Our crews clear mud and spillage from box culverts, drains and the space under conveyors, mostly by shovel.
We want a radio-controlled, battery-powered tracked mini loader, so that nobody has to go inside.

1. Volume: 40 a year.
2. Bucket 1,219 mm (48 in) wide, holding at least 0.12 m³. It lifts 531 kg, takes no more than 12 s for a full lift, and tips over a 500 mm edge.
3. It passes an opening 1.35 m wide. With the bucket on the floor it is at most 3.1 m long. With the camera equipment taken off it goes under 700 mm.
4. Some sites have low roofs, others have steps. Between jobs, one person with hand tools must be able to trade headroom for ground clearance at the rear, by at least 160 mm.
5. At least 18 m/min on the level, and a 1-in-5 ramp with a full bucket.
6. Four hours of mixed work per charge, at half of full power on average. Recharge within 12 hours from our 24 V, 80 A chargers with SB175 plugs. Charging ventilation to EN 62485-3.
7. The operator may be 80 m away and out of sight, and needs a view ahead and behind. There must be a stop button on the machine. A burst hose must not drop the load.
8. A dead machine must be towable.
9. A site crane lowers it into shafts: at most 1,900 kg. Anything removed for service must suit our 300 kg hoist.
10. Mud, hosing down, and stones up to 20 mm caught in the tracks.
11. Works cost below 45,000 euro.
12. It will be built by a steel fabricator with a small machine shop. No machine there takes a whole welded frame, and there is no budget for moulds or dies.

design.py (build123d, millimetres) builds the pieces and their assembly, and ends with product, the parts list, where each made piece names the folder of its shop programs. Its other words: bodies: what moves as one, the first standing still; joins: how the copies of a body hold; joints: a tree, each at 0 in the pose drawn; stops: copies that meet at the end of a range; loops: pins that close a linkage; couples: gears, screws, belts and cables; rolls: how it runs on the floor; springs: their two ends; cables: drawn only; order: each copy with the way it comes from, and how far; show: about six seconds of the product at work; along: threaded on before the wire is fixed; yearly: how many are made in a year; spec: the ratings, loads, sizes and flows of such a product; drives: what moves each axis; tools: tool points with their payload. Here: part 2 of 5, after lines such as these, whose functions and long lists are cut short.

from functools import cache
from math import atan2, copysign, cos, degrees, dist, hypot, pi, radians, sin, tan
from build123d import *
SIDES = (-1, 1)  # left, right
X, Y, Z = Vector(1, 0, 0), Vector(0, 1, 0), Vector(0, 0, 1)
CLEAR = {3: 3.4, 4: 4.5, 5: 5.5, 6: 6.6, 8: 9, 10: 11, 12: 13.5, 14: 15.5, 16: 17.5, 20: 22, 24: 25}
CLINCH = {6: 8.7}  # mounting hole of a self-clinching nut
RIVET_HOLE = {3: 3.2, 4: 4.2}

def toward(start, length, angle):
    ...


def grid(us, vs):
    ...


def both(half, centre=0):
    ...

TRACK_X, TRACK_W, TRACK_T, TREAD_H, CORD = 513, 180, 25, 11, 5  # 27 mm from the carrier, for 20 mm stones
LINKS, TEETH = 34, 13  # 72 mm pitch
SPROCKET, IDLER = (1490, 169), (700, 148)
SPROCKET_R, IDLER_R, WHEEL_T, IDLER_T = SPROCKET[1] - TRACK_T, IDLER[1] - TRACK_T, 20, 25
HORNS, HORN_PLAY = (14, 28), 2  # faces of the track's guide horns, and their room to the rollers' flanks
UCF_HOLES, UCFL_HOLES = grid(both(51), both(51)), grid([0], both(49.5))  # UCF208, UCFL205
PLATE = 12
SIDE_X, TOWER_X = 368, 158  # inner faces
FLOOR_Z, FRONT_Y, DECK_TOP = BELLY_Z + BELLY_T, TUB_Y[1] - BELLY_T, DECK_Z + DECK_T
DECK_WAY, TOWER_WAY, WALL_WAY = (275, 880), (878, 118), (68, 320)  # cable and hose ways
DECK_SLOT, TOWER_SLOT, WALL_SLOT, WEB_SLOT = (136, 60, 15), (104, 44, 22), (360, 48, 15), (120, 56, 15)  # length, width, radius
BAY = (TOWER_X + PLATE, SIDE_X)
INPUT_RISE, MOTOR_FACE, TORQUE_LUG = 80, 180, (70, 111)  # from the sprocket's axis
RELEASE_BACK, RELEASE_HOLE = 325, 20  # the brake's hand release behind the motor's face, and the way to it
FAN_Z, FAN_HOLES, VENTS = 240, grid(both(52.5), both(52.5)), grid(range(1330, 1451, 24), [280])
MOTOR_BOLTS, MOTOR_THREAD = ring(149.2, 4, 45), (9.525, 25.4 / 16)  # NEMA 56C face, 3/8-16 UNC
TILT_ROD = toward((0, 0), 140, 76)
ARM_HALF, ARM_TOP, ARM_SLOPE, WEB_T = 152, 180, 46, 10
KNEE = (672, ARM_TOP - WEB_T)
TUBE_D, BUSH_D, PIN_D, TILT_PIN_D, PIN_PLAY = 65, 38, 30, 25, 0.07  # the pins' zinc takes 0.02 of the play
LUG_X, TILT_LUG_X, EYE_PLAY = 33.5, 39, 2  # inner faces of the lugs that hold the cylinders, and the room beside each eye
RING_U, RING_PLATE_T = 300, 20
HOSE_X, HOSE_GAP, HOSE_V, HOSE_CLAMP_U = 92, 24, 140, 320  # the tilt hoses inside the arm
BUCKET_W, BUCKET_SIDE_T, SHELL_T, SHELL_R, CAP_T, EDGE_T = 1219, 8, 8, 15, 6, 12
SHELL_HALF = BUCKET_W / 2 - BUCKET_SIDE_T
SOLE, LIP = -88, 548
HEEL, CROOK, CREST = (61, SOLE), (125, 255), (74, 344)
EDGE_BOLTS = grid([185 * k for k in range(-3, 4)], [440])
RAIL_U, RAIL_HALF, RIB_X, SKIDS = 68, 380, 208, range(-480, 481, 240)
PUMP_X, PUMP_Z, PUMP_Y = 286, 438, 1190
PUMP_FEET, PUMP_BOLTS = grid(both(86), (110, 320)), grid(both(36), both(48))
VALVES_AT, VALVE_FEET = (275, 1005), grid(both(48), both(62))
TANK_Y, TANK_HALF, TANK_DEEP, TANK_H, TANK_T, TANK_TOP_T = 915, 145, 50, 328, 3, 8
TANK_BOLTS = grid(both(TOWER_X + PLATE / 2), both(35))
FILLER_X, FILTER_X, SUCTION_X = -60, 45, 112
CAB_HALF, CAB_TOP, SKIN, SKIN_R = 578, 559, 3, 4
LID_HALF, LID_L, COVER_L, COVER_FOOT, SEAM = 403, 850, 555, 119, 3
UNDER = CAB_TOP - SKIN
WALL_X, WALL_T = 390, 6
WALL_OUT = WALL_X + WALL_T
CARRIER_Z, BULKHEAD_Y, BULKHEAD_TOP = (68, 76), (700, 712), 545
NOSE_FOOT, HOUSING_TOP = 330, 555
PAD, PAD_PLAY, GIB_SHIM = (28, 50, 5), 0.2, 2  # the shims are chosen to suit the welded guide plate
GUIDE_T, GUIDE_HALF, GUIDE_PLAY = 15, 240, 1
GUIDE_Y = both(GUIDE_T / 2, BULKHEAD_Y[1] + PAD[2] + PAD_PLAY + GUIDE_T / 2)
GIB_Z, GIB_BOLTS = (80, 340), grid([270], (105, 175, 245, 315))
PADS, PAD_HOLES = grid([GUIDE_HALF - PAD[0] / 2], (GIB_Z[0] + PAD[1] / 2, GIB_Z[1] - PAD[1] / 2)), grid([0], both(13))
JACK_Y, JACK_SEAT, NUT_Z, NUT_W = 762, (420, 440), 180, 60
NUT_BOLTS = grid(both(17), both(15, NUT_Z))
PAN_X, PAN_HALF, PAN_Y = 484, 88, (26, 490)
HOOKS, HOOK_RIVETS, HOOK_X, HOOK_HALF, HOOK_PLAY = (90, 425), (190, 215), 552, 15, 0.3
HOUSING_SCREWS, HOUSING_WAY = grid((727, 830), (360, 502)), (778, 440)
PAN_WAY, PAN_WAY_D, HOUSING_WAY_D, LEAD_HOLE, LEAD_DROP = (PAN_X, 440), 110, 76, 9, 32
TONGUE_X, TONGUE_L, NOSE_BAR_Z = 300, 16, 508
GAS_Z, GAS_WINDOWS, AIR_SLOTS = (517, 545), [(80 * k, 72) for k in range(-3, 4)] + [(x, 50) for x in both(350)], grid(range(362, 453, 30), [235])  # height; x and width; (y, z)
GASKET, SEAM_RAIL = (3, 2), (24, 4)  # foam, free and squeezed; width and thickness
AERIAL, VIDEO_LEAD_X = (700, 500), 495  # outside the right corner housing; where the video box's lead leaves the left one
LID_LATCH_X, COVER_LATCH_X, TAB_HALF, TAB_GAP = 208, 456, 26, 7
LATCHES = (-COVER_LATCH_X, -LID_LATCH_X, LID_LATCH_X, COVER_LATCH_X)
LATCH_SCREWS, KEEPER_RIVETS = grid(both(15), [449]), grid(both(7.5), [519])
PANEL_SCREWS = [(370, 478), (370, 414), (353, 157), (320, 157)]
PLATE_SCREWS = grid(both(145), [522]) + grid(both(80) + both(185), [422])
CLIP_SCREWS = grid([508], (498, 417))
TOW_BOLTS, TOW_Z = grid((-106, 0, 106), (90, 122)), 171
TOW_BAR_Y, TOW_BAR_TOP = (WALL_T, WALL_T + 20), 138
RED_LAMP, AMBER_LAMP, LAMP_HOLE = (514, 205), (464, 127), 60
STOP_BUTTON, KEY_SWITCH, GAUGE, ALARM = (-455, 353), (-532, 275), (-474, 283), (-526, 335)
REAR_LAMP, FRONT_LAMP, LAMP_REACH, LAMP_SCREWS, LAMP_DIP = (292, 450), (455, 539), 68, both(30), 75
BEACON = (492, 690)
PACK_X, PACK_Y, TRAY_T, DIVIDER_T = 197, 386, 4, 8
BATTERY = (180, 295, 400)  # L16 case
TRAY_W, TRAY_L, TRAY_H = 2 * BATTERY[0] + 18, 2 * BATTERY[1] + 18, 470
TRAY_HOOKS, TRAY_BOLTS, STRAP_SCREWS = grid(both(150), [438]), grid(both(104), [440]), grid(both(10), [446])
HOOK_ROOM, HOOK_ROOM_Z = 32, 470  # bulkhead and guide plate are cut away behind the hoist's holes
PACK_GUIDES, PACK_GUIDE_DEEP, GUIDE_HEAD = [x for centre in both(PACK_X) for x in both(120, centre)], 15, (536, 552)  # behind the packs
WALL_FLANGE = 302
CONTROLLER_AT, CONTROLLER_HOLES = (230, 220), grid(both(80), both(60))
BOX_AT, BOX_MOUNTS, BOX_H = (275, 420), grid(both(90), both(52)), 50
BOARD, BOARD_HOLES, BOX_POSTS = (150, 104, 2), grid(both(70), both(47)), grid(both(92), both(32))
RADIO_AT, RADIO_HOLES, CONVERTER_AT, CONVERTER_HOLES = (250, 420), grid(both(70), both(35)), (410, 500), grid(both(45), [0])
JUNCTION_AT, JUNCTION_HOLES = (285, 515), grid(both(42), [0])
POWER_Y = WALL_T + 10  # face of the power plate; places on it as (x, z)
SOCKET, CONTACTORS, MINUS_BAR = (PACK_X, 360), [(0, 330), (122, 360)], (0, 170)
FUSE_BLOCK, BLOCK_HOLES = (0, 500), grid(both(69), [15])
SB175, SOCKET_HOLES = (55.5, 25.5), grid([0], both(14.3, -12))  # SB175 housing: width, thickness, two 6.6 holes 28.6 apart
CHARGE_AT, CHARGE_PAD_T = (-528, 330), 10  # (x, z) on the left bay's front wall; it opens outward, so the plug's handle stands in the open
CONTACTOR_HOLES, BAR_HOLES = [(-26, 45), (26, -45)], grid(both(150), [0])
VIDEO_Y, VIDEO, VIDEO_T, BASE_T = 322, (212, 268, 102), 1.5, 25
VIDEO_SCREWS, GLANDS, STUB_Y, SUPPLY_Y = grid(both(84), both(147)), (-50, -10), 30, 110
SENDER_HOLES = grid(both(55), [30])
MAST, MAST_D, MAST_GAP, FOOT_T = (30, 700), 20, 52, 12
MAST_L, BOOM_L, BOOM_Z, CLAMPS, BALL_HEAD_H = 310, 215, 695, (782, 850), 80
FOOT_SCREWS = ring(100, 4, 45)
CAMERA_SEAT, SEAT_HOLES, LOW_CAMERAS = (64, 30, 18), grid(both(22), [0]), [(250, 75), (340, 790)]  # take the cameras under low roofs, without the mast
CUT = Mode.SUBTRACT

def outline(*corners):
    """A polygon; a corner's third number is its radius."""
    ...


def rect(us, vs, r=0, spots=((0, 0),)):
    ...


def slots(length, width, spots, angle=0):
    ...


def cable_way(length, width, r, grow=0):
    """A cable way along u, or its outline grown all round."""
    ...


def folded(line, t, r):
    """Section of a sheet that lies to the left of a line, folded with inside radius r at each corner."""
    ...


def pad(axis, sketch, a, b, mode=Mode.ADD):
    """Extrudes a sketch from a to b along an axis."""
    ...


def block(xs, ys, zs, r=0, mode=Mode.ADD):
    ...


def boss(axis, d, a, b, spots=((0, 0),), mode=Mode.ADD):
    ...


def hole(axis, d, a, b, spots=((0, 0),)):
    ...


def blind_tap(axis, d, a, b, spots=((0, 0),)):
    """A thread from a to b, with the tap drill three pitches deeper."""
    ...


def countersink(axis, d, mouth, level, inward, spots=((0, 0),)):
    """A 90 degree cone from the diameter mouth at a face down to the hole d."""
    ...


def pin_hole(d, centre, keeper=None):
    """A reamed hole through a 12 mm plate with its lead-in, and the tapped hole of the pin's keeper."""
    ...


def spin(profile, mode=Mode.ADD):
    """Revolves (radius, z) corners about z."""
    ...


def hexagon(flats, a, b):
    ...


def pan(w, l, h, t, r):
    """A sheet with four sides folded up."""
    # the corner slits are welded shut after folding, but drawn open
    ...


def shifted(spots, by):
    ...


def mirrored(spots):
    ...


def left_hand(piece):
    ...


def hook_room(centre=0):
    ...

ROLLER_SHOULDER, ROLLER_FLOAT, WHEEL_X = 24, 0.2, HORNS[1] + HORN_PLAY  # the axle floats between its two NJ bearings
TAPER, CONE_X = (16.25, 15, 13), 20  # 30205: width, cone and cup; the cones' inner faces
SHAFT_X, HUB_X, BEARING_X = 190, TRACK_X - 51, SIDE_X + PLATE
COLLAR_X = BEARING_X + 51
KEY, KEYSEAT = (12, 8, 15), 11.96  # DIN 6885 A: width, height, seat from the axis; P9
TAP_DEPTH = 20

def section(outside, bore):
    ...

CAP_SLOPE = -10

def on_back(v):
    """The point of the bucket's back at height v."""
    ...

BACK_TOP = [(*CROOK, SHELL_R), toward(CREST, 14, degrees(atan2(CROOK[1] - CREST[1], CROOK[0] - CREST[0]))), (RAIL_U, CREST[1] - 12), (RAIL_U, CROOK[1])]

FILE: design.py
@cache
def make_bucket_shell():
    with BuildPart() as part:
        pad("x", folded([CREST, CROOK, HEEL, (475, SOLE)], SHELL_T, SHELL_R), *both(SHELL_HALF))
        hole("z", CLEAR[12], SOLE, SOLE + SHELL_T, EDGE_BOLTS)
    return part.part


@cache
def make_bucket_side():
    with BuildPart() as part:
        pad("x", outline((54, SOLE, 12), (505, SOLE), (498, -20, 20), (196, CREST[1] - 6, 10), (56, CREST[1] + 18, 8), (118, CROOK[1], 10)), 0, BUCKET_SIDE_T)
        hole("x", 16, 0, BUCKET_SIDE_T, [(440, -15)])  # lashing hole
    return part.part


CAP_AT = toward(CREST, 5.2, 90 + CAP_SLOPE)


@cache
def make_bucket_cap():
    with BuildPart() as part:
        block(both(SHELL_HALF), (-5, 116), (0, CAP_T))
    return part.part


@cache
def make_bucket_rail():
    with BuildPart() as part:
        pad("y", rect(both(RAIL_HALF), (CROOK[1], CREST[1] + 2), 5), RAIL_U - 10, RAIL_U)
    return part.part


@cache
def make_pivot_ear():
    with BuildPart() as part:
        pad("x", outline(on_back(-62), *BACK_TOP, (20, 60, 60), (-68, 12, 25), (-68, -45, 20), (0, -62, 30)), 0, PLATE)
        pin_hole(PIN_D, (0, 0), "nose")
    return part.part


@cache
def make_ram_ear():
    u, v = TILT_ROD
    with BuildPart() as part:
        pad("x", outline(on_back(75), *BACK_TOP, (u - 34, v + 30, 30), (u - 34, v - 32, 30)), 0, PLATE)
        pin_hole(TILT_PIN_D, TILT_ROD, "tilt rod")
        hole("x", 30, 0, PLATE, [(80, 216)])
    return part.part


@cache
def make_bucket_rib():
    with BuildPart() as part:
        pad("x", outline(on_back(-50), *BACK_TOP, (RAIL_U - 22, -30, 15)), 0, BUCKET_SIDE_T)
    return part.part


EDGE_U, EDGE_BEVEL, EDGE_LAND = 410, 25, 4


@cache
def make_cutting_edge():
    foot = SOLE - EDGE_T
    with BuildPart() as part:
        pad("x", outline((EDGE_U, foot), (LIP, foot), (LIP, foot + EDGE_LAND), (LIP - (EDGE_T - EDGE_LAND) / tan(radians(EDGE_BEVEL)), SOLE), (EDGE_U, SOLE)), *both(BUCKET_W / 2))
        hole("z", CLEAR[12], foot, SOLE, EDGE_BOLTS)
        countersink("z", CLEAR[12], 27, foot, 1, EDGE_BOLTS)
    return part.part


@cache
def make_skid():
    with BuildPart() as part:
        block(both(35), (HEEL[0] + 15, EDGE_U - 1), (SOLE - EDGE_T, SOLE), 5)  # from the heel's bend to the cutting edge
    return part.part


# ---------------------------------------------------------------- oil tank
@cache
def make_tank_half():
    with BuildPart() as part:
        pad("z", folded([(-TANK_HALF, -TANK_DEEP), (TANK_HALF, -TANK_DEEP), (TANK_HALF, TANK_DEEP - TANK_T)], TANK_T, SKIN_R), -TANK_H, 0)
    return part.part


@cache
def make_tank_floor():
    with BuildPart() as part:
        block(both(TANK_HALF + 5), both(TANK_DEEP + 5), (-TANK_H - TANK_T, -TANK_H), 5)
    return part.part


TANK_PORTS = grid((FILLER_X, FILTER_X, SUCTION_X), [0])  # M24 x 1.5


@cache
def make_tank_top():
    with BuildPart() as part:
        block(both(TOWER_X + PLATE + 4), both(TANK_DEEP + 6), (0, TANK_TOP_T), 5)
        hole("z", CLEAR[6], 0, TANK_TOP_T, TANK_BOLTS)
        hole("z", 24, 0, TANK_TOP_T, TANK_PORTS)
    return part.part


# ---------------------------------------------------------------- rear carrier
@cache
def make_carrier_floor():
    with BuildPart() as part:
        block(both(WALL_OUT), (WALL_T, BULKHEAD_Y[1]), CARRIER_Z)
        hole("z", 20, *CARRIER_Z, grid(both(PACK_X), (60, 680)))  # drains
    return part.part


def inner_wall(tapped, vented=False):
    front = BULKHEAD_Y[1]
    with BuildPart() as part:
        pad("z", folded([(WALL_FLANGE, WALL_T), (WALL_OUT, WALL_T), (WALL_OUT, LID_L - 1)], WALL_T, 8), CARRIER_Z[1], UNDER)
        pad("x", outline((front, 0), (LID_L, 0), (LID_L, NOSE_FOOT), (front, NOSE_FOOT, 20)), WALL_X, WALL_OUT, CUT)
        block((0, WALL_OUT), (0, TOW_BAR_Y[1]), (0, TOW_BAR_TOP + 0.5), mode=CUT)  # takes the tow bar's end
        pad("x", Pos(*WALL_WAY) * Rot(0, 0, 90) * cable_way(*WALL_SLOT), WALL_X, WALL_OUT, CUT)
        hole("x", HOUSING_WAY_D, WALL_X, WALL_OUT, [HOUSING_WAY])
        hole("x", CLEAR[6], WALL_X, WALL_OUT, HOUSING_SCREWS)
        hole("x", 6, WALL_X, WALL_OUT, shifted(CONTROLLER_HOLES, CONTROLLER_AT) + tapped)
        hole("y", 6, WALL_T, 2 * WALL_T, PANEL_SCREWS)
        if vented:
            pad("x", slots(180, 24, AIR_SLOTS, 90), WALL_X, WALL_OUT, CUT)
    return part.part


@cache
def make_right_wall():
    return inner_wall(shifted(RADIO_HOLES, RADIO_AT) + shifted(CONVERTER_HOLES, CONVERTER_AT) + shifted(JUNCTION_HOLES, JUNCTION_AT))


@cache
def make_left_wall():
    return left_hand(inner_wall(shifted(BOX_MOUNTS, BOX_AT), vented=True))


TRAY_Y = both(TRAY_L / 2, PACK_Y)
TRAY_TAPS = mirrored(shifted(TRAY_BOLTS, (PACK_X, CARRIER_Z[1])))
PAD_TAPS = [spot for centre in PADS for spot in shifted(PAD_HOLES, centre)]


@cache
def make_bulkhead():
    with BuildPart() as part:
        block(both(WALL_X), BULKHEAD_Y, (CARRIER_Z[1], BULKHEAD_TOP))
        for x in (-2 * PACK_X, 0, 2 * PACK_X):
            pad("y", hook_room(x), *BULKHEAD_Y, CUT)
        hole("y", CLEAR[12], *BULKHEAD_Y, mirrored(GIB_BOLTS))
        hole("y", CLEAR[10], *BULKHEAD_Y, NUT_BOLTS)
        hole("y", 10, *BULKHEAD_Y, TRAY_TAPS)
        hole("y", 5, *BULKHEAD_Y, mirrored(PAD_TAPS))
    return part.part


@cache
def make_pack_divider():
    """Gives each pack a well of its own, and stiffens the floor."""
    rear, front, foot = TRAY_Y[0], BULKHEAD_Y[0], CARRIER_Z[1]
    with BuildPart() as part:
        pad("x", outline((rear, foot), (front, foot), (front, NUT_Z - 35), (front - 25, NUT_Z - 35, 10), (front - 25, NUT_Z + 35, 10), (front, NUT_Z + 35),
                         (front, HOOK_ROOM_Z), (front - 60, HOOK_ROOM_Z, 30), (rear, foot + 90, 30)), *both(DIVIDER_T / 2))
        pad("x", outline((rear + 70, foot + 50, 12), (front - 70, foot + 50, 25), (front - 70, HOOK_ROOM_Z - 60, 25), (rear + 70, foot + 80, 12)), *both(DIVIDER_T / 2), CUT)
    return part.part


RAIL, RAIL_BEVEL = (25, BULKHEAD_Y[0] - TRAY_Y[1]), 60  # flat bar


@cache
def make_pack_rail():
    """Leads the pack down past the bulkhead's bolt heads."""
    rear, front = TRAY_Y[1], BULKHEAD_Y[0]
    with BuildPart() as part:
        pad("x", outline((rear, CARRIER_Z[1]), (front, CARRIER_Z[1]), (front, BULKHEAD_TOP), (rear, BULKHEAD_TOP - RAIL[1] * tan(radians(RAIL_BEVEL)))), *both(RAIL[0] / 2))
        hole("y", CLEAR[10], rear, front, [(0, TRAY_TAPS[0][1])])
    return part.part


@cache
def make_pack_guide():
    """Ramps the pack forward onto the rails, and keeps it off the contactors and the wiring all the way down."""
    face, floor, (under, top) = TRAY_Y[0] - 1.5, CARRIER_Z[1], GUIDE_HEAD
    back, knee, ramp = face - PACK_GUIDE_DEEP, 500, 30
    with BuildPart() as part:
        pad("x", outline((back, floor), (face, floor), (face, knee, 40), (face - ramp, top, 10), (2 * WALL_T, top), (2 * WALL_T, under), (back - 23, under, 5), (back, knee - 4, 25)), *both(PLATE / 2))
    return part.part


@cache
def make_guide_bar():
    """Ties the walls' flanges together, and carries the heads of the inner pack guides."""
    with BuildPart() as part:
        block(both(WALL_FLANGE), (WALL_T, 2 * WALL_T), GUIDE_HEAD)
    return part.part


@cache
def make_charge_pad():
    with BuildPart() as part:
        block(both(SB175[0] / 2), (-CHARGE_PAD_T, 0), (-40, 30))
        hole("y", 6, -CHARGE_PAD_T, 0, SOCKET_HOLES)
    return part.part


@cache
def make_seam_rail():
    with BuildPart() as part:
        block(both(SEAM_RAIL[0] / 2), (WALL_T, PAN_Y[1] - WALL_T), (-SEAM_RAIL[1], 0))
    return part.part


@cache
def make_bay_sill():
    """Closes the bay under the amber lamp."""
    with BuildPart() as part:
        pad("y", folded([(-PAN_HALF, 88), (PAN_HALF, 88), (PAN_HALF, COVER_FOOT + WALL_T)], SKIN, SKIN_R), *both((PAN_Y[0] - WALL_T) / 2))
    return part.part


@cache
def make_bay_pan():
    rear, front = PAN_Y
    with BuildPart() as part:
        pad("x", folded([(rear, COVER_FOOT), (front, COVER_FOOT), (front, UNDER)], WALL_T, 8), *both(PAN_HALF))
        chamfer(part.edges().filter_by(Axis.Y).group_by(Axis.Z)[-1], 5)
        hole("y", PAN_WAY_D, front - WALL_T, front, [(0, PAN_WAY[1])])
        for y, play in zip(HOOKS, (HOOK_PLAY, 2)):  # the rear slot locates the cover, the front one is long
            pad("z", rect(both(3), both(HOOK_HALF + play), spots=grid(both(HOOK_X + HOOK_PLAY - 3 - PAN_X), [y])), COVER_FOOT, COVER_FOOT + WALL_T, CUT)
    return part.part


CROSS_TUBE = (40, 50, 4, 2 * PAN_HALF)  # width, height, wall, length


@cache
def make_cross_tube():
    w, h, wall, length = CROSS_TUBE
    with BuildPart() as part:
        pad("x", rect(both(w / 2), both(h / 2), 2 * wall), *both(length / 2))
        pad("x", rect(both(w / 2 - wall), both(h / 2 - wall), wall), *both(length / 2), CUT)
    return part.part


@cache
def make_nose_bar():
    zs = (NOSE_BAR_Z, NOSE_BAR_Z + WALL_T)
    with BuildPart() as part:
        block(both(WALL_X), (LID_L - 48, LID_L - 1), zs)
        pad("z", rect(both(15), (LID_L - 10, LID_L + TONGUE_L), 5, grid(both(TONGUE_X), [0])), *zs)  # tongues for the lid
    return part.part


@cache
def make_tow_bar():
    with BuildPart() as part:
        block(both(WALL_OUT), TOW_BAR_Y, (CARRIER_Z[1], TOW_BAR_TOP))
        hole("y", 10, *TOW_BAR_Y, TOW_BOLTS)
    return part.part


GIB, GIB_Y = (205, 295, 40), BULKHEAD_Y[1] + GIB_SHIM  # inner edge, outer edge, thickness
GIB_LENGTH = GIB_Z[1] - GIB_Z[0]
GIB_HOLES, GIB_TAPS = (shifted(spots, (0, -sum(GIB_Z) / 2)) for spots in (GIB_BOLTS, PAD_TAPS))
GIB_REBATE = (GUIDE_HALF + GUIDE_PLAY, GUIDE_Y[1] + PAD_PLAY + PAD[2] - GIB_Y)


@cache
def make_gib():
    with BuildPart() as part:
        block(GIB[:2], (0, GIB[2]), both(GIB_LENGTH / 2))
        block((GIB[0], GIB_REBATE[0]), (0, GIB_REBATE[1]), both(GIB_LENGTH / 2), mode=CUT)
        hole("y", 12, 0, GIB[2], GIB_HOLES)
        hole("y", 5, 0, GIB[2], GIB_TAPS)
    return part.part


@cache
def make_gib_shim():
    with BuildPart() as part:
        block((GIB_REBATE[0] + 1, GIB[1]), (-GIB_SHIM, 0), both(GIB_LENGTH / 2))
        hole("y", CLEAR[12], -GIB_SHIM, 0, GIB_HOLES)
    return part.part


NUT_L, NUT_AXIS = 75, JACK_Y - BULKHEAD_Y[1]
NUT_HOLES = shifted(NUT_BOLTS, (0, -NUT_Z))


@cache
def make_jack_nut():
    with BuildPart() as part:
        block(both(NUT_W / 2), (0, NUT_L), both(NUT_W / 2))
        hole("z", 24, *both(NUT_W / 2), [(0, NUT_AXIS)])
        blind_tap("y", 10, 0, 22, NUT_HOLES)
    return part.part


TRAY_R, LEAD_WAY = 5, 20
STRAP_HALF, BATTERY_TOP = TRAY_L / 2 - TRAY_T, TRAY_T + BATTERY[2]
STRAP, STRAP_FOOT = (60, 25), BATTERY_TOP + 4  # channel, on a 5 mm rubber pad
LEAD_WAYS = grid(both(BATTERY[0] / 2), [BATTERY_TOP + 12])


@cache
def make_pack_tray():
    x, y, zone = TRAY_W / 2, TRAY_L / 2, TRAY_R + TRAY_T
    with BuildPart() as part:
        pad("x", folded([(-y, TRAY_H), (-y, 0), (y, 0), (y, TRAY_H)], TRAY_T, TRAY_R), *both(x - zone))
        fillet(part.edges().filter_by(Axis.Y).group_by(Axis.Z)[-1], 25)
        pad("y", folded([(-x, 70), (-x, 0), (x, 0), (x, 70)], TRAY_T, TRAY_R), *both(y - zone))
        hole("y", 32, -y, y, TRAY_HOOKS)  # for the hoist's hooks
        hole("y", LEAD_WAY, -y, TRAY_T - y, LEAD_WAYS)
        hole("y", CLINCH[6], -y, y, STRAP_SCREWS)
        pad("y", slots(CLEAR[10] + 8, CLEAR[10], TRAY_BOLTS), y - TRAY_T, y, CUT)
    return part.part


@cache
def make_pack_strap():
    """It is pressed down on its pad, and then clamped in its slots."""
    x, lip, top, zone = STRAP[0] / 2, STRAP_FOOT + STRAP[1], STRAP_SCREWS[0][1] + 16, TRAY_R + TRAY_T
    with BuildPart() as part:
        pad("x", folded([(-STRAP_HALF, top), (-STRAP_HALF, STRAP_FOOT), (STRAP_HALF, STRAP_FOOT), (STRAP_HALF, top)], TRAY_T, TRAY_R), *both(x - zone))
        pad("y", folded([(-x, lip), (-x, STRAP_FOOT), (x, STRAP_FOOT), (x, lip)], TRAY_T, TRAY_R), *both(STRAP_HALF - zone))
        pad("y", slots(CLEAR[6] + 6, CLEAR[6], STRAP_SCREWS, 90), *both(STRAP_HALF), CUT)
    return part.part


# ---------------------------------------------------------------- rear panel, housings and covers
LAMP_TAPS = mirrored([(REAR_LAMP[0] + x, REAR_LAMP[1]) for x in LAMP_SCREWS])


@cache
def make_rear_panel():
    half, foot, step = CAB_HALF - SKIN - HOOK_PLAY, CARRIER_Z[0], LID_HALF + 1
    right = [(half - 25, foot, 10), (half, foot + 25, 10), (half, UNDER, 6), (step, UNDER), (step, UNDER - GASKET[1])]
    with BuildPart() as part:
        pad("y", outline(*right, *[(-x, *rest) for x, *rest in reversed(right)]), 0, WALL_T)
        for d, spots in ((LAMP_HOLE, mirrored([RED_LAMP, AMBER_LAMP])), (52.5, [GAUGE, ALARM]), (22.5, [STOP_BUTTON, KEY_SWITCH]),
                         (CLEAR[6], mirrored(PANEL_SCREWS) + PLATE_SCREWS), (CLEAR[10], TOW_BOLTS), (6, LAMP_TAPS), (LEAD_HOLE, mirrored([(REAR_LAMP[0], REAR_LAMP[1] - LEAD_DROP)])),
                         (4, [spot for x in LATCHES for spot in shifted(LATCH_SCREWS, (x, 0))]), (CLEAR[4], CLIP_SCREWS)):
            hole("y", d, 0, WALL_T, spots)
    return part.part


@cache
def make_panel_strip():
    with BuildPart() as part:
        pad("y", rect(both(96), both(16), 3), -4, 0)
    return part.part


@cache
def make_tow_plate():
    with BuildPart() as part:
        pad("y", rect(both(128), (CARRIER_Z[0] + 2, TOW_Z + 14), 8), -10, 0)
        hole("y", CLEAR[10], -10, 0, TOW_BOLTS)
    return part.part


@cache
def make_tow_eye():
    with BuildPart() as part:
        pad("z", outline((-122, -10), (-122, -48, 15), (-28, -122, 30), (28, -122, 30), (122, -48, 15), (122, -10)), *both(PLATE / 2, TOW_Z))
        hole("z", 68, *both(PLATE / 2, TOW_Z), [(0, -63)])
    return part.part


HOUSING = [(CAB_HALF - 4, COVER_L + SEAM), (CAB_HALF - 4, 775), (515, LID_L), (WALL_OUT, LID_L)]


def housing(aerial):
    with BuildPart() as part:
        pad("z", folded([*HOUSING, (WALL_OUT, 714)], SKIN, SKIN_R), NOSE_FOOT, HOUSING_TOP - SKIN)
        hole("x", HOUSING_WAY_D, WALL_OUT, WALL_OUT + SKIN, [HOUSING_WAY])
        hole("x", CLINCH[6], WALL_OUT, WALL_OUT + SKIN, HOUSING_SCREWS)
        hole("y", CLINCH[6], LID_L - SKIN, LID_L, [(FRONT_LAMP[0] + x, FRONT_LAMP[1]) for x in LAMP_SCREWS])
        hole("y", LEAD_HOLE, LID_L - SKIN, LID_L, [(FRONT_LAMP[0], FRONT_LAMP[1] - LEAD_DROP)])
        if aerial:
            hole("x", 20.5, HOUSING[0][0] - SKIN, HOUSING[0][0], [AERIAL])
        else:
            hole("y", LEAD_HOLE, LID_L - SKIN, LID_L, [(VIDEO_LEAD_X, FRONT_LAMP[1] - LEAD_DROP)])
    return part.part


@cache
def make_right_housing():
    return housing(True)


@cache
def make_left_housing():
    return left_hand(housing(False))


@cache
def make_housing_floor():
    """Keeps the track's spray from the cable ways."""
    with BuildPart() as part:
        pad("z", outline((HOUSING[0][0], PAN_Y[1] + 1), *[(*corner, SKIN_R + SKIN) for corner in HOUSING[1:]], (WALL_OUT, PAN_Y[1] + 1)), *both(SKIN / 2))
        hole("z", 6, *both(SKIN / 2), [(WALL_OUT + 20, COVER_L)])  # drain
    return part.part


def housing_top(beacon):
    with BuildPart() as part:
        pad("z", outline(HOUSING[0], *[(*corner, SKIN_R + SKIN) for corner in HOUSING[1:]], (WALL_OUT, COVER_L + SEAM)), HOUSING_TOP - SKIN, HOUSING_TOP)
        if beacon:
            pad("z", slots(170, 64, [BEACON], 90), HOUSING_TOP - SKIN, HOUSING_TOP, CUT)
    return part.part


@cache
def make_right_housing_top():
    return housing_top(False)


@cache
def make_left_housing_top():
    return left_hand(housing_top(True))


TAB_Y = -TAB_GAP - SKIN
LOW_SCREWS = [spot for centre in LOW_CAMERAS for spot in shifted(SEAT_HOLES, centre)]


def latch_tab(x):
    pad("x", folded([(10, CAB_TOP), (TAB_Y, CAB_TOP), (TAB_Y, 500)], SKIN, SKIN_R), *both(TAB_HALF, x))
    hole("y", RIVET_HOLE[4], TAB_Y, -TAB_GAP, shifted(KEEPER_RIVETS, (x, 0)))


@cache
def make_lid():
    front = LID_L + 0.5 + SKIN
    with BuildPart() as part:
        block(both(LID_HALF), (0, front - SKIN - SKIN_R - 1), (UNDER, CAB_TOP))
        pad("x", folded([(front, 500), (front, CAB_TOP), (front - 30, CAB_TOP)], SKIN, SKIN_R), *both(WALL_X - 4))  # front skirt
        pad("y", rect(both(16), (NOSE_BAR_Z - 0.5, NOSE_BAR_Z + WALL_T + 1), spots=grid(both(TONGUE_X), [0])), front - SKIN, front, CUT)
        for x, width in GAS_WINDOWS:
            pad("y", rect(both(width / 2, x), GAS_Z, 3), front - SKIN, front, CUT)
        pad("x", folded([(10, CAB_TOP), (TAB_Y, CAB_TOP), (TAB_Y, 499), (-68, 499)], SKIN, SKIN_R), *both(94))  # pull tab
        fillet(part.edges().filter_by(Axis.Z).group_by(Axis.Y)[0], 12)
        for x in both(LID_LATCH_X):
            latch_tab(x)
        hole("z", CLINCH[6], UNDER, CAB_TOP, shifted(VIDEO_SCREWS, (0, VIDEO_Y)) + LOW_SCREWS)
        pad("z", rect(both(8), (0, WALL_T), spots=grid(both(LID_HALF - 8), [0])), UNDER, CAB_TOP, CUT)  # notched rear corners
        hole("z", CLEAR[6], UNDER, CAB_TOP, shifted(FOOT_SCREWS, MAST))
    return part.part


@cache
def make_right_cover():
    with BuildPart() as part:
        pad("y", folded([(CAB_HALF, COVER_FOOT), (CAB_HALF, CAB_TOP), (LID_HALF + SEAM, CAB_TOP)], SKIN, SKIN_R), 0, COVER_L)
        pad("x", outline((PAN_Y[1], 0), (COVER_L + 10, 0), (COVER_L + 10, NOSE_FOOT + 4), (PAN_Y[1], 278, 20)), CAB_HALF - SKIN, CAB_HALF, CUT)  # clears the track
        latch_tab(COVER_LATCH_X)
        hole("x", RIVET_HOLE[4], CAB_HALF - SKIN, CAB_HALF, grid(HOOKS, HOOK_RIVETS))
    return part.part


@cache
def make_left_cover():
    return left_hand(make_right_cover())


@cache
def make_cover_hook():
    offset = HOOK_X - (CAB_HALF - SKIN)
    with BuildPart() as part:
        pad("y", folded([(offset, 112), (offset, 155), (0, 155), (0, 228)], SKIN, SKIN_R), *both(HOOK_HALF))
        hole("x", RIVET_HOLE[4], -SKIN, 0, grid([0], HOOK_RIVETS))
    return part.part


LAMP_HALF = 55


@cache
def make_lamp_bracket():
    out = LAMP_HALF + SKIN
    with BuildPart() as part:
        pad("z", folded([(out, -LAMP_REACH - 13), (out, 0), (-out, 0), (-out, -LAMP_REACH - 13)], SKIN, SKIN_R), *both(13))
        fillet(part.edges().filter_by(Axis.X).group_by(Axis.Y)[0], 10)
        hole("y", CLEAR[6], -SKIN, 0, grid(LAMP_SCREWS, [0]))
        hole("x", CLEAR[6], -out, out, [(-LAMP_REACH, 0)])
    return part.part


# ---------------------------------------------------------------- camera kit
FOOT_SHEET = 3
VIDEO_Z = CAB_TOP + BASE_T + FOOT_SHEET
VIDEO_RIVETS = grid(both(7), [VIDEO[2] - 45])
GLAND_Z = 45
VIDEO_PORTS = grid((*GLANDS, STUB_Y, SUPPLY_Y), [GLAND_Z])
VIDEO_BASE = (232, 340, 14)  # width, length, corner radius


@cache
def make_video_base():
    with BuildPart() as part:
        block(both(VIDEO_BASE[0] / 2), both(VIDEO_BASE[1] / 2), (0, BASE_T), VIDEO_BASE[2])
        hole("z", CLEAR[6], 0, BASE_T, VIDEO_SCREWS + SENDER_HOLES)
    return part.part


@cache
def make_video_foot():
    with BuildPart() as part:
        block(both(97), both(158), (0, FOOT_SHEET), 8)
        hole("z", CLEAR[6], 0, FOOT_SHEET, VIDEO_SCREWS)
        hole("z", 3, 0, FOOT_SHEET, SENDER_HOLES)
    return part.part


@cache
def make_video_box():
    w, l, h = VIDEO
    with BuildPart() as part:
        pan(w, l, h, VIDEO_T, 2)
        hole("x", 20.5, -w / 2, VIDEO_T - w / 2, VIDEO_PORTS)
        hole("y", RIVET_HOLE[3], -l / 2, l / 2, VIDEO_RIVETS)
        hole("z", CLEAR[3], 0, VIDEO_T, SENDER_HOLES)
    return part.part


@cache
def make_video_lid():
    with BuildPart() as part:
        pan(VIDEO[0] + 2 * VIDEO_T + 1, VIDEO[1] + 2 * VIDEO_T + 1, 18, VIDEO_T, 2)
    return part.part


@cache
def make_mast_foot():
    with BuildPart() as part:
        boss("z", 130, 0, FOOT_T)
        hole("z", CLEAR[6], 0, FOOT_T, FOOT_SCREWS)
        hole("z", CLEAR[8], 0, FOOT_T)
        countersink("z", CLEAR[8], 18.4, 0, 1)
    return part.part


@cache
def make_mast_backing():
    with BuildPart() as part:
        block(both(120), both(50), (-8, 0), 10)
        hole("z", 6, -8, 0, FOOT_SCREWS)
    return part.part


@cache
def make_camera_seat():
    """Holds a camera by its stud, low on the lid."""
    w, l, t = CAMERA_SEAT
    with BuildPart() as part:
        block(both(w / 2), both(l / 2), (0, t), 6)
        hole("z", 8, 0, t)
        hole("z", CLEAR[6], 0, t, SEAT_HOLES)
    return part.part


def mast_rod(length, ends):
    r = MAST_D / 2
    with BuildPart() as part:
        spin(section([(r - 0.5, 0), (r, 0.5), (r, length - 0.5), (r - 0.5, length)], []))
        for z in ends:
            blind_tap("z", 8, z, abs(z - TAP_DEPTH))
    return part.part


@cache
def make_mast():
    return mast_rod(MAST_L, (0, MAST_L))


@cache
def make_boom():
    return mast_rod(BOOM_L, (BOOM_L,))


CLAMP_T, CLAMP_HALF, CLAMP_BACK, CLAMP_SLIT = 15, 42, 17, 3
CLAMP_BORES = grid(both(MAST_GAP / 2), [0])


@cache
def make_mast_clamp():
    with BuildPart() as part:
        block(both(CLAMP_HALF), both(CLAMP_BACK), both(CLAMP_T / 2), 8)
        hole("z", MAST_D, *both(CLAMP_T / 2), CLAMP_BORES)
        block((-MAST_GAP / 2, CLAMP_HALF), both(CLAMP_SLIT / 2), both(CLAMP_T / 2), mode=CUT)
        hole("y", CLEAR[6], *both(CLAMP_BACK))
    return part.part


# ---------------------------------------------------------------- electrics
POWER_TAPS = shifted(BAR_HOLES, MINUS_BAR) + shifted(BLOCK_HOLES, FUSE_BLOCK) + [spot for centre in CONTACTORS for spot in shifted(CONTACTOR_HOLES, centre)]
SOCKET_TAPS = mirrored(shifted(SOCKET_HOLES, SOCKET))

@cache
def make_power_plate():
    with BuildPart() as part:
        pad("y", rect(both(240), (148, GUIDE_HEAD[0] - 2), 10), WALL_T, POWER_Y)
        hole("y", 6, WALL_T, POWER_Y, PLATE_SCREWS + SOCKET_TAPS)
        hole("y", 5, WALL_T, POWER_Y, POWER_TAPS)
    return part.part


BOX, BOX_T, BOX_WAY, BOX_WAY_Z = (216, 136), 2, 28, 26


@cache
def make_control_box():
    with BuildPart() as part:
        pan(*BOX, BOX_H - GASKET[1], BOX_T, 2.5)
        hole("z", CLEAR[6], 0, BOX_T, BOX_MOUNTS)
        hole("z", 4.2, 0, BOX_T, BOARD_HOLES)
        hole("z", 7.1, 0, BOX_T, BOX_POSTS)
        hole("x", BOX_WAY + 0.5, *both(BOX[0] / 2), [(0, BOX_WAY_Z)])
    return part.part


@cache
def make_control_lid():
    with BuildPart() as part:
        block(both(BOX[0] / 2 + 1), both(BOX[1] / 2 + 1), (0, BOX_T), 3)
        hole("z", CLEAR[4], 0, BOX_T, BOX_POSTS)
    return part.part


@cache
def make_board():
    with BuildPart() as part:
        block(both(BOARD[0] / 2), both(BOARD[1] / 2), (0, BOARD[2]))
        hole("z", 3.2, 0, BOARD[2], BOARD_HOLES)
    return part.part


# ---------------------------------------------------------------- standard parts
HEX = {6: (10, 4), 8: (13, 5.3), 10: (16, 6.4), 12: (18, 7.5), 14: (21, 8.8), 16: (24, 10), 20: (30, 12.5), 24: (36, 15)}  # ISO 4017: flats, head
CAP = {4: 7, 5: 8.5, 6: 10, 8: 13, MOTOR_THREAD[0]: 14.3, 10: 16, 12: 18}  # ISO 4762: head
BUTTON = {3: (5.7, 1.65), 4: (7.6, 2.2), 6: (10.5, 3.3)}  # ISO 7380: head, height


def socket(d, top):
    with BuildSketch() as sketch:
        RegularPolygon(0.33 * d, 6, major_radius=False)
    pad("z", sketch.sketch, top - 0.4 * d, top, CUT)


@cache
def make_bolt(d, length):
    with BuildPart() as part:
        hexagon(HEX[d][0], 0, HEX[d][1])
        boss("z", d, -length, 0)
    return part.part


@cache
def make_cap_screw(d, length):
    with BuildPart() as part:
        boss("z", CAP[d], 0, d)
        boss("z", d, -length, 0)
        socket(d, d)
    return part.part


@cache
def make_button_screw(d, length):
    r, h = BUTTON[d][0] / 2, BUTTON[d][1]
    with BuildPart() as part:
        spin([(0, -length), (d / 2, -length), (d / 2, 0), (r, 0), (r, 0.15 * h), (0.8 * r, 0.65 * h), (0.42 * r, h), (0, h)])
        socket(d * 0.9, h)
    return part.part


@cache
def make_countersunk_screw(d, length):
    with BuildPart() as part:
        spin([(0, -length), (d / 2, -length), (d / 2, -0.62 * d), (1.12 * d, 0), (0, 0)])
        socket(d, 0)
    return part.part


@cache
def make_set_screw(d, length):
    with BuildPart() as part:
        boss("z", d, -length, 0)
        socket(d * 0.75, 0)
    return part.part


@cache
def make_nut(d, height, collar=0):
    with BuildPart() as part:
        hexagon(HEX[d][0], 0, height)
        if collar:
            boss("z", 0.9 * HEX[d][0], height, height + collar)
        hole("z", d, 0, height + collar)
    return part.part


@cache
def make_wing_nut():
    with BuildPart() as part:
        spin([(0, 0), (6, 0), (4.8, 7.8), (0, 7.8)])
        for side in SIDES:
            pad("y", outline((side * 4, 2.8), (side * 5.6, 2.8), (side * 15, 13.8), (side * 10.2, 15.6), (side * 4, 7.8)), *both(1.2))
        hole("z", 6, 0, 7.8)
    return part.part


@cache
def make_ring(bore, outside, length):
    with BuildPart() as part:
        boss("z", outside, 0, length)
        hole("z", bore, 0, length)
    return part.part


@cache
def make_dowel(d, length):
    with BuildPart() as part:
        boss("z", d + 0.015, 0, length)  # m6
        chamfer(part.edges().filter_by(GeomType.CIRCLE), d / 10)
    return part.part


@cache
def make_clinch_nut():
    with BuildPart() as part:
        spin([(3, -0.9), (CLINCH[6] / 2, -0.9), (CLINCH[6] / 2, 0), (5.5, 0), (5.5, 4), (3, 4)])
    return part.part


@cache
def make_rivet(d, grip):
    r, h = 0.875 * d, 0.6 * d
    with BuildPart() as part:
        spin([(0, h), (0.6 * r, 0.75 * h), (r, 0), (d / 2, 0), (d / 2, -grip), (r, -grip), (0.6 * r, -grip - 0.75 * h), (0, -grip - h)])
    return part.part


@cache
def make_key(length):
    with BuildPart() as part:
        pad("x", slots(length, KEY[0], [(0, 0)], 90), KEY[2], KEY[2] + KEY[1])
    return part.part


@cache
def make_flush_nipple():
    with BuildPart() as part:
        hexagon(9, 0, 3)
        boss("z", 8, -6.5, 0)
        spin([(0, 1), (1, 1), (3, 3), (0, 3)], CUT)
    return part.part


@cache
def make_grease_bolt():
    head = HEX[12][1]
    with BuildPart() as part:
        add(make_bolt(12, 25))
        hole("z", 3, -25, head - 4)
        spin([(0, head - 2), (1, head - 2), (3, head), (0, head)], CUT)
    return part.part


@cache
def make_nipple():
    with BuildPart() as part:
        hexagon(7, 0, 4)
        spin([(0, -5), (3, -5), (3, 4), (2, 6), (3.2, 9), (2, 12), (0, 12)])
    return part.part


@cache
def make_lifting_ring():
    with BuildPart() as part:
        spin([(0, -WEB_T - RING_PLATE_T), (10, -WEB_T - RING_PLATE_T), (10, 0), (23, 0), (23, 18, 4), (0, 18)])
        hexagon(HEX[20][0], 18, 26)
        with Locations((38, 0, 8.5)):  # folded flat
            Torus(28, 7.5)
    return part.part


@cache
def make_lock_pin():
    length = 2 * BAY[0] + 15
    with BuildPart() as part:
        spin([(0, -length), (10, -length), (12.5, 4 - length), (12.5, 0), (17, 0), (17, 12, 3), (0, 12)])
        with Locations(Plane.XZ.location * Pos(0, 30)):
            Torus(22, 4)
        hole("y", 6, *both(13), [(0, 9 - length)])  # for its linch pin
    return part.part


@cache
def make_slide_pad():
    w, l, t = PAD
    with BuildPart() as part:
        block(both(w / 2), both(l / 2), (0, t))
        chamfer(part.edges().filter_by(Axis.X).group_by(Axis.Z)[-1], 1.5)
        hole("z", CLEAR[5], 0, t, PAD_HOLES)
        countersink("z", CLEAR[5], 12.6, t, -1, PAD_HOLES)
    return part.part


@cache
def make_roller_bearing(inner):
    """NJ205: the inner ring's rib is outboard."""
    r, rib, side = (17, 19, 13 + ROLLER_FLOAT) if inner else (17.05, 19.05, 13 + ROLLER_FLOAT - 0.05)
    start, far = (ROLLER_FLOAT, 12.5) if inner else (0, 26)
    with BuildPart() as part:
        spin([(far, start), (r, start), (r, side), (rib, side), (rib, start + 15), (far, start + 15)])
    return part.part


@cache
def make_taper_bearing(inner):
    width, cone, cup = TAPER
    with BuildPart() as part:
        if inner:
            spin([(12.5, width - cone), (20.25, width - cone), (23.2, cup), (19, cup + 1.5), (19, width), (12.5, width)])
        else:
            spin([(20, 0), (26, 0), (26, cup), (23.25, cup)])
    return part.part


# ---------------------------------------------------------------- bought units of the drive
def track_stations():
    """Place on the track's inner face and outward angle of each half pitch, from under the sprocket forward."""
    lean = 2 * degrees(atan2(SPROCKET[1] - IDLER[1], SPROCKET[0] - IDLER[0]))
    run, front, rear = SPROCKET[0] - IDLER[0], radians(180 + lean) * (SPROCKET_R + CORD), radians(180 - lean) * (IDLER_R + CORD)
    stations = []
    for k in range(2 * LINKS):
        s = k * (2 * run + front + rear) / (2 * LINKS)
        if s < front:
            angle = degrees(s / (SPROCKET_R + CORD)) - 90
            stations.append((toward(SPROCKET, SPROCKET_R, angle), angle))
        elif s < front + run:
            stations.append((toward(toward(SPROCKET, SPROCKET_R, 90 + lean), s - front, 180 + lean), 90 + lean))
        elif s < front + run + rear:
            angle = 90 + lean + degrees((s - front - run) / (IDLER_R + CORD))
            stations.append((toward(IDLER, IDLER_R, angle), angle))
        else:
            stations.append(((IDLER[0] + s - front - run - rear, TRACK_T), -90))
    return 90 + lean, [Plane((0, *spot), x_dir=X, z_dir=(0, *toward((0, 0), 1, angle))).location for spot, angle in stations]


@cache
def make_track():
    top, stations = track_stations()
    half = TRACK_W / 2
    with BuildPart() as groove:
        pad("z", outline((-half, -2), (0, -16), (half, -2), (half, 26), (0, 12), (-half, 26)), TRACK_T - TREAD_H, TRACK_T + 2)
        block(both(13), both(18), (-3, TRACK_T))  # takes a tooth
    with BuildPart() as horns:
        for side in SIDES:
            pad("x", outline((-15, 2), (-8, -13), (8, -13), (15, 2)), side * HORNS[0], side * HORNS[1])
    with BuildPart() as part:
        for extra, mode in ((TRACK_T, Mode.ADD), (0, CUT)):
            with BuildSketch() as loop:
                with BuildLine():
                    front = ThreePointArc(*[toward(SPROCKET, SPROCKET_R + extra, angle) for angle in (-90, 0, top)])
                    rear = ThreePointArc(*[toward(IDLER, IDLER_R + extra, angle) for angle in (top, 180, 270)])
                    Line(front @ 1, rear @ 0)
                    Line(rear @ 1, front @ 0)
                make_face()
            pad("x", loop.sketch, -half, half, mode)
        with Locations(*stations[::2]):
            add(groove.part, mode=CUT)
        with Locations(*stations[1::2]):
            add(horns.part)
    return part.part


REDUCER_HALF, REDUCER_WAIST, REDUCER_SCREW_X, INPUT_AXIS = 88, 42, 81, [(0, INPUT_RISE)]
MOTOR_SHAFT, MOTOR_L = 15.875, 300


@cache
def make_reducer():
    neck = 12 - MOTOR_FACE
    with BuildPart() as part:
        pad("x", outline((neck, 20), (-80, -80, 50), (80, -80, 70), (80, 122, 10), (neck, 122)), *both(REDUCER_WAIST))
        boss("x", 168, *both(66))
        boss("x", 96, *both(74))
        boss("x", 70, *both(REDUCER_WAIST), [TORQUE_LUG])
        boss("y", 165, -MOTOR_FACE, neck, INPUT_AXIS)
        hole("y", 114.3, -MOTOR_FACE, 4 - MOTOR_FACE, INPUT_AXIS)
        hole("y", CLEAR[10], -MOTOR_FACE, neck, shifted(MOTOR_BOLTS, INPUT_AXIS[0]))
        hole("x", 50, *both(REDUCER_WAIST), [TORQUE_LUG])
        hole("x", 146, -28, 28)
        hole("x", 60.1, *both(REDUCER_HALF))
        hole("y", 46, -110, -85, INPUT_AXIS)
        hole("y", 30.1, -MOTOR_FACE, 25, INPUT_AXIS)
    return part.part


@cache
def make_reducer_wheel():
    with BuildPart() as part:
        boss("x", 140, -15, 15)
        boss("x", 76, -27.9, 27.9)
        boss("x", 60, *both(REDUCER_HALF))
        hole("x", 40, *both(REDUCER_HALF))
        block(both(REDUCER_HALF), both(KEY[0] / 2), (-KEY[2] - KEY[1] - 0.3, 0), mode=CUT)
        hole("z", 8, 0, 30, grid(both(REDUCER_SCREW_X), [0]))
    return part.part


@cache
def make_reducer_pinion():
    with BuildPart() as part:
        boss("y", 30, 5, MOTOR_FACE - 60)
        boss("y", 45, MOTOR_FACE - 109.9, MOTOR_FACE - 85.1)
        boss("y", 19, MOTOR_FACE - 60, MOTOR_FACE + 20)
        hole("y", MOTOR_SHAFT + 0.02, 5, 56)
        block(both(2.4), (5, 56), (0, 10.3), mode=CUT)
    return part.part


MOTOR_STUDS = grid(both(52), [42])


@cache
def make_motor_stator():
    with BuildPart() as part:
        boss("y", 160, -MOTOR_L, 0)
        boss("y", 165, -20, 0)
        boss("y", 165, -270, -225)  # brush band
        boss("y", 114.25, 0, 3)
        boss("y", 12, -MOTOR_L - 16, -MOTOR_L, MOTOR_STUDS)
        hole("y", 112, -275, -25)
        hole("y", 25.1, -MOTOR_L, 3)
        hole("y", MOTOR_THREAD[0], -18, 0, MOTOR_BOLTS)
    return part.part


@cache
def make_motor_rotor():
    with BuildPart() as part:
        boss("y", 110, -205, -45)
        boss("y", 70, -262, -215)  # commutator
        boss("y", 34, -274.9, -25.1)
        boss("y", 25, -MOTOR_L, 3)
        boss("y", MOTOR_SHAFT, -370, 52)
        block(both(2.38), (12, 48), (0, 10))  # key
    return part.part


@cache
def make_brake():
    with BuildPart() as part:
        boss("y", 110, -345, -MOTOR_L)
        boss("x", 13, *both(66), [(-RELEASE_BACK, 0)])  # hand release, turned with a long socket
        hole("y", 90, -318, -306)
        hole("y", 26, -345, -MOTOR_L)
    return part.part


@cache
def make_brake_disc():
    with BuildPart() as part:
        boss("y", 88, -317.8, -306.2)
        hole("y", MOTOR_SHAFT, -318, -306)
    return part.part


@cache
def make_encoder():
    with BuildPart() as part:
        boss("y", 56, -378, -345)
        boss("y", 14, -392, -378)  # keyed socket
        hole("y", 42, -374, -345)
    return part.part


@cache
def make_encoder_wheel():
    with BuildPart() as part:
        boss("y", 40, -368, -356)
        hole("y", MOTOR_SHAFT, -368, -356)
    return part.part


@cache
def make_fan():
    with BuildPart() as part:
        pad("y", rect(both(60), both(60), 6), 0, 38)
        hole("y", 115, 0, 38)
        for guard in (100, 84, 68):
            boss("y", guard + 2, 36, 38)
            hole("y", guard - 2, 36, 38)
        boss("y", 50, 3, 38)
        for spoke in ((both(60), both(3)), (both(3), both(60))):
            pad("y", rect(*spoke), 34, 38)
        hole("y", CLEAR[4], 0, 38, FAN_HOLES)
    return part.part


@cache
def make_release_plug():
    with BuildPart() as part:
        spin([(0, -PLATE - 3), (RELEASE_HOLE / 2, -PLATE - 3), (RELEASE_HOLE / 2 + 1.5, -PLATE), (RELEASE_HOLE / 2, -PLATE), (RELEASE_HOLE / 2, 0), (14, 0), (14, 3, 2), (0, 3)])
    return part.part


# The sprocket puts up to 14 kN on its outer bearing, so both units hold spherical rollers, in housings with the sizes of UCF208 and UCFL205
UCF, UCFL = (40, 56, COLLAR_X - BEARING_X, 8), (25, 35, 36, 6)  # bore, inner ring, height, set screw


def insert_ring(bore, outside, height, screw, play=0):
    r = outside / 2 + play
    return [(bore / 2, 2), (r, 2), (r, 10 - play), (r + 6, 10 - play), (r + 6, height / 2 + 4 + play), (r, height / 2 + 4 + play), (r, height), (bore / 2, height)]


@cache
def make_inner_bearing_housing():
    with BuildPart() as part:
        block(both(65), both(65), (0, 15), 14)
        boss("z", 102, 0, 36)
        spin(insert_ring(*UCF, 0.05), CUT)
        hole("z", UCF[1] + 0.1, 0, 36)
        hole("z", 16, 0, 15, UCF_HOLES)
    return part.part


@cache
def make_outer_bearing_housing():
    with BuildPart() as part:
        pad("z", outline((-10, -65, 9), (10, -65, 9), (38, 0, 34), (10, 65, 9), (-10, 65, 9), (-38, 0, 34)), 0, 13)
        boss("z", 66, 0, 26)
        spin(insert_ring(*UCFL, 0.05), CUT)
        hole("z", UCFL[1] + 0.1, 0, 26)
        hole("z", 16, 0, 13, UCFL_HOLES)
    return part.part


@cache
def make_bearing_insert(bore, outside, height, screw):
    with BuildPart() as part:
        spin(insert_ring(bore, outside, height, screw))
        hole("x", screw, 0, outside, [(0, height - screw / 2 - 2)])
    return part.part


# ---------------------------------------------------------------- bought hydraulic units
# bore, tube, rod, closed length, stroke, pin, width of the base eye, start and end of the tube
LIFT_RAM = (80, 92, 40, 408, 152, PIN_D, 2 * (LUG_X - EYE_PLAY), 45, 318)
TILT_RAM = (63, 73, 30, 403, 229, TILT_PIN_D, 2 * (TILT_LUG_X - EYE_PLAY), 42, 330)
EYE_D, PISTON = 52, 30
PORT_PAD, HOLDING, HOLDING_HOLES = 12, (60, 80, 32), grid(both(22), both(32))  # the pad's height; the valve's width, length and height


def port_pad(ram):
    """The face on which a barrel carries its holding valve."""
    return Plane((0, -ram[1] / 2 - PORT_PAD, ram[7] + 5 + HOLDING[1] / 2), x_dir=X, z_dir=-Y)


def pad_holes(ram):
    return shifted(HOLDING_HOLES, (0, port_pad(ram).origin.Z))


@cache
def make_barrel(ram):
    bore, tube, rod, closed, stroke, pin_d, eye, start, end = ram
    _, face, middle = port_pad(ram).origin
    with BuildPart() as part:
        boss("x", EYE_D, *both(eye / 2))
        block(both(18), both(20), (0, start))
        boss("z", tube, start, end)
        block(both(HOLDING[0] / 2), (face, 0), both(HOLDING[1] / 2, middle))
        boss("z", 10, middle, end - 30, [(0, face + 6)])  # steel pipe from the pad to the rod end
        block(both(10), (face - 2, 0), (end - 42, end - 18))
        hole("y", 6, face, face + 10, pad_holes(ram))
        hole("z", bore, start + 12, start + 12 + PISTON + stroke)
        hole("z", rod + 0.1, start + 12, end)
        hole("x", pin_d, *both(eye / 2))
    return part.part


@cache
def make_ram_rod(ram):
    bore, tube, rod, closed, stroke, pin_d, eye, start, end = ram
    tail = start + 12 - closed
    with BuildPart() as part:
        boss("x", EYE_D, *both(LUG_X - EYE_PLAY))
        boss("z", rod, tail, -15)
        boss("z", bore - 0.1, tail, tail + PISTON)
        hole("x", pin_d, *both(LUG_X))
    return part.part


@cache
def make_holding_valve():
    w, l, h = HOLDING
    with BuildPart() as part:
        block(both(w / 2), both(l / 2), (0, h), 3)
        boss("y", 20, l / 2, l / 2 + 28, grid(both(13), [h / 2]))  # a cartridge for each side of the piston
        hole("z", CLEAR[6], 0, h, HOLDING_HOLES)
    return part.part


PUMP_DROP, PUMP_FOOT = PUMP_Z - DECK_TOP, 7
PUMP_OUT, PUMP_IN = (-22, -45, 72), (70, -62, -68)  # mouths of its elbows
VALVE_ELBOWS = grid([-76], both(30))  # tank, pressure


@cache
def make_pump_motor():
    with BuildPart() as part:
        boss("y", 150, 0, 425)
        boss("y", 168, 0, 70)  # bell housing
        boss("y", 162, 360, 430)  # brush end
        fillet(part.edges().filter_by(GeomType.CIRCLE).group_by(Axis.Y)[-1], 14)
        boss("y", 154, 200, 212)
        block(both(100), (95, 335), (-PUMP_DROP, PUMP_FOOT - PUMP_DROP), 6)
        block(both(40), (95, 335), (-PUMP_DROP, -50))
        pad("x", rect((150, 275), (-42, 45), 8), 55, 132)  # terminal box
        hole("z", CLEAR[8], -PUMP_DROP, PUMP_FOOT - PUMP_DROP, PUMP_FEET)
        hole("y", 8, 0, 18, PUMP_BOLTS)
    return part.part


@cache
def make_gear_pump():
    with BuildPart() as part:
        pad("y", rect(both(46), both(58), 10), -12, 0)
        pad("y", rect(both(42), both(38), 14), -85, -12)
        x, y, z = PUMP_OUT
        boss("z", 22, 0, z + 11, [(0, y)])  # pressure elbow
        boss("x", 18, x, 0, [(y, z)])
        x, y, z = PUMP_IN
        block(both(15), (y + 4, y + 34), (z - 12, 0), 4)  # suction elbow
        boss("x", 24, 0, x + 12, [(y + 19, z)])
        boss("y", 22, y, y + 19, [(x, z)])
        hole("y", CLEAR[8], -12, 0, PUMP_BOLTS)
    return part.part


@cache
def make_valve_bank():
    with BuildPart() as part:
        block(both(58), both(72), (0, 10), 6)
        block(both(58), both(50), (0, 58))
        for x in both(25):
            block(both(23, x), both(34), (58, 104))
            boss("y", 44, -86, 86, [(x, 81)])  # coils
            pad("z", rect(both(14, x), both(14), 3, grid([0], both(60))), 95, 122)  # their plugs
        boss("x", 18, VALVE_ELBOWS[0][0], 0, [(y, 30) for x, y in VALVE_ELBOWS])
        boss("z", 20, 20, 52, VALVE_ELBOWS)
        hole("z", CLEAR[8], 0, 10, VALVE_FEET)
    return part.part


@cache
def make_hose_clamp():
    top = KNEE[1] - WEB_T
    with BuildPart() as part:
        block(both(24), both(15), (top - 30, top), 3)
        hole("y", 13.2, *both(15), grid(both(HOSE_GAP / 2), [HOSE_V]))
        hole("z", CLEAR[6], top - 30, top)
    return part.part


@cache
def make_filler_cap():
    with BuildPart() as part:
        spin([(8, -TANK_TOP_T), (12, -TANK_TOP_T), (12, 0), (30, 0), (30, 8), (22, 12), (22, 36), (41, 36), (41, 64, 5), (0, 64), (0, 30), (8, 30)])
    return part.part


@cache
def make_return_filter():
    with BuildPart() as part:
        spin([(8, -200), (10, -200), (10, -TANK_TOP_T), (12, -TANK_TOP_T), (12, 0), (30, 0), (30, 62, 8), (0, 62), (0, 10), (8, 10)])
    return part.part


@cache
def make_suction_pipe():
    with BuildPart() as part:
        spin([(8, -300), (10, -300), (10, -TANK_TOP_T), (12, -TANK_TOP_T), (12, 0), (16, 0), (16, 44, 4), (0, 44), (0, 36), (8, 36)])
        boss("x", 22, 9, 34, [(0, 28)])
    return part.part


# ---------------------------------------------------------------- bought electrical units
TERMINAL_Y, TERMINAL_H = 105, 18
POSTS = grid([0], both(TERMINAL_Y))
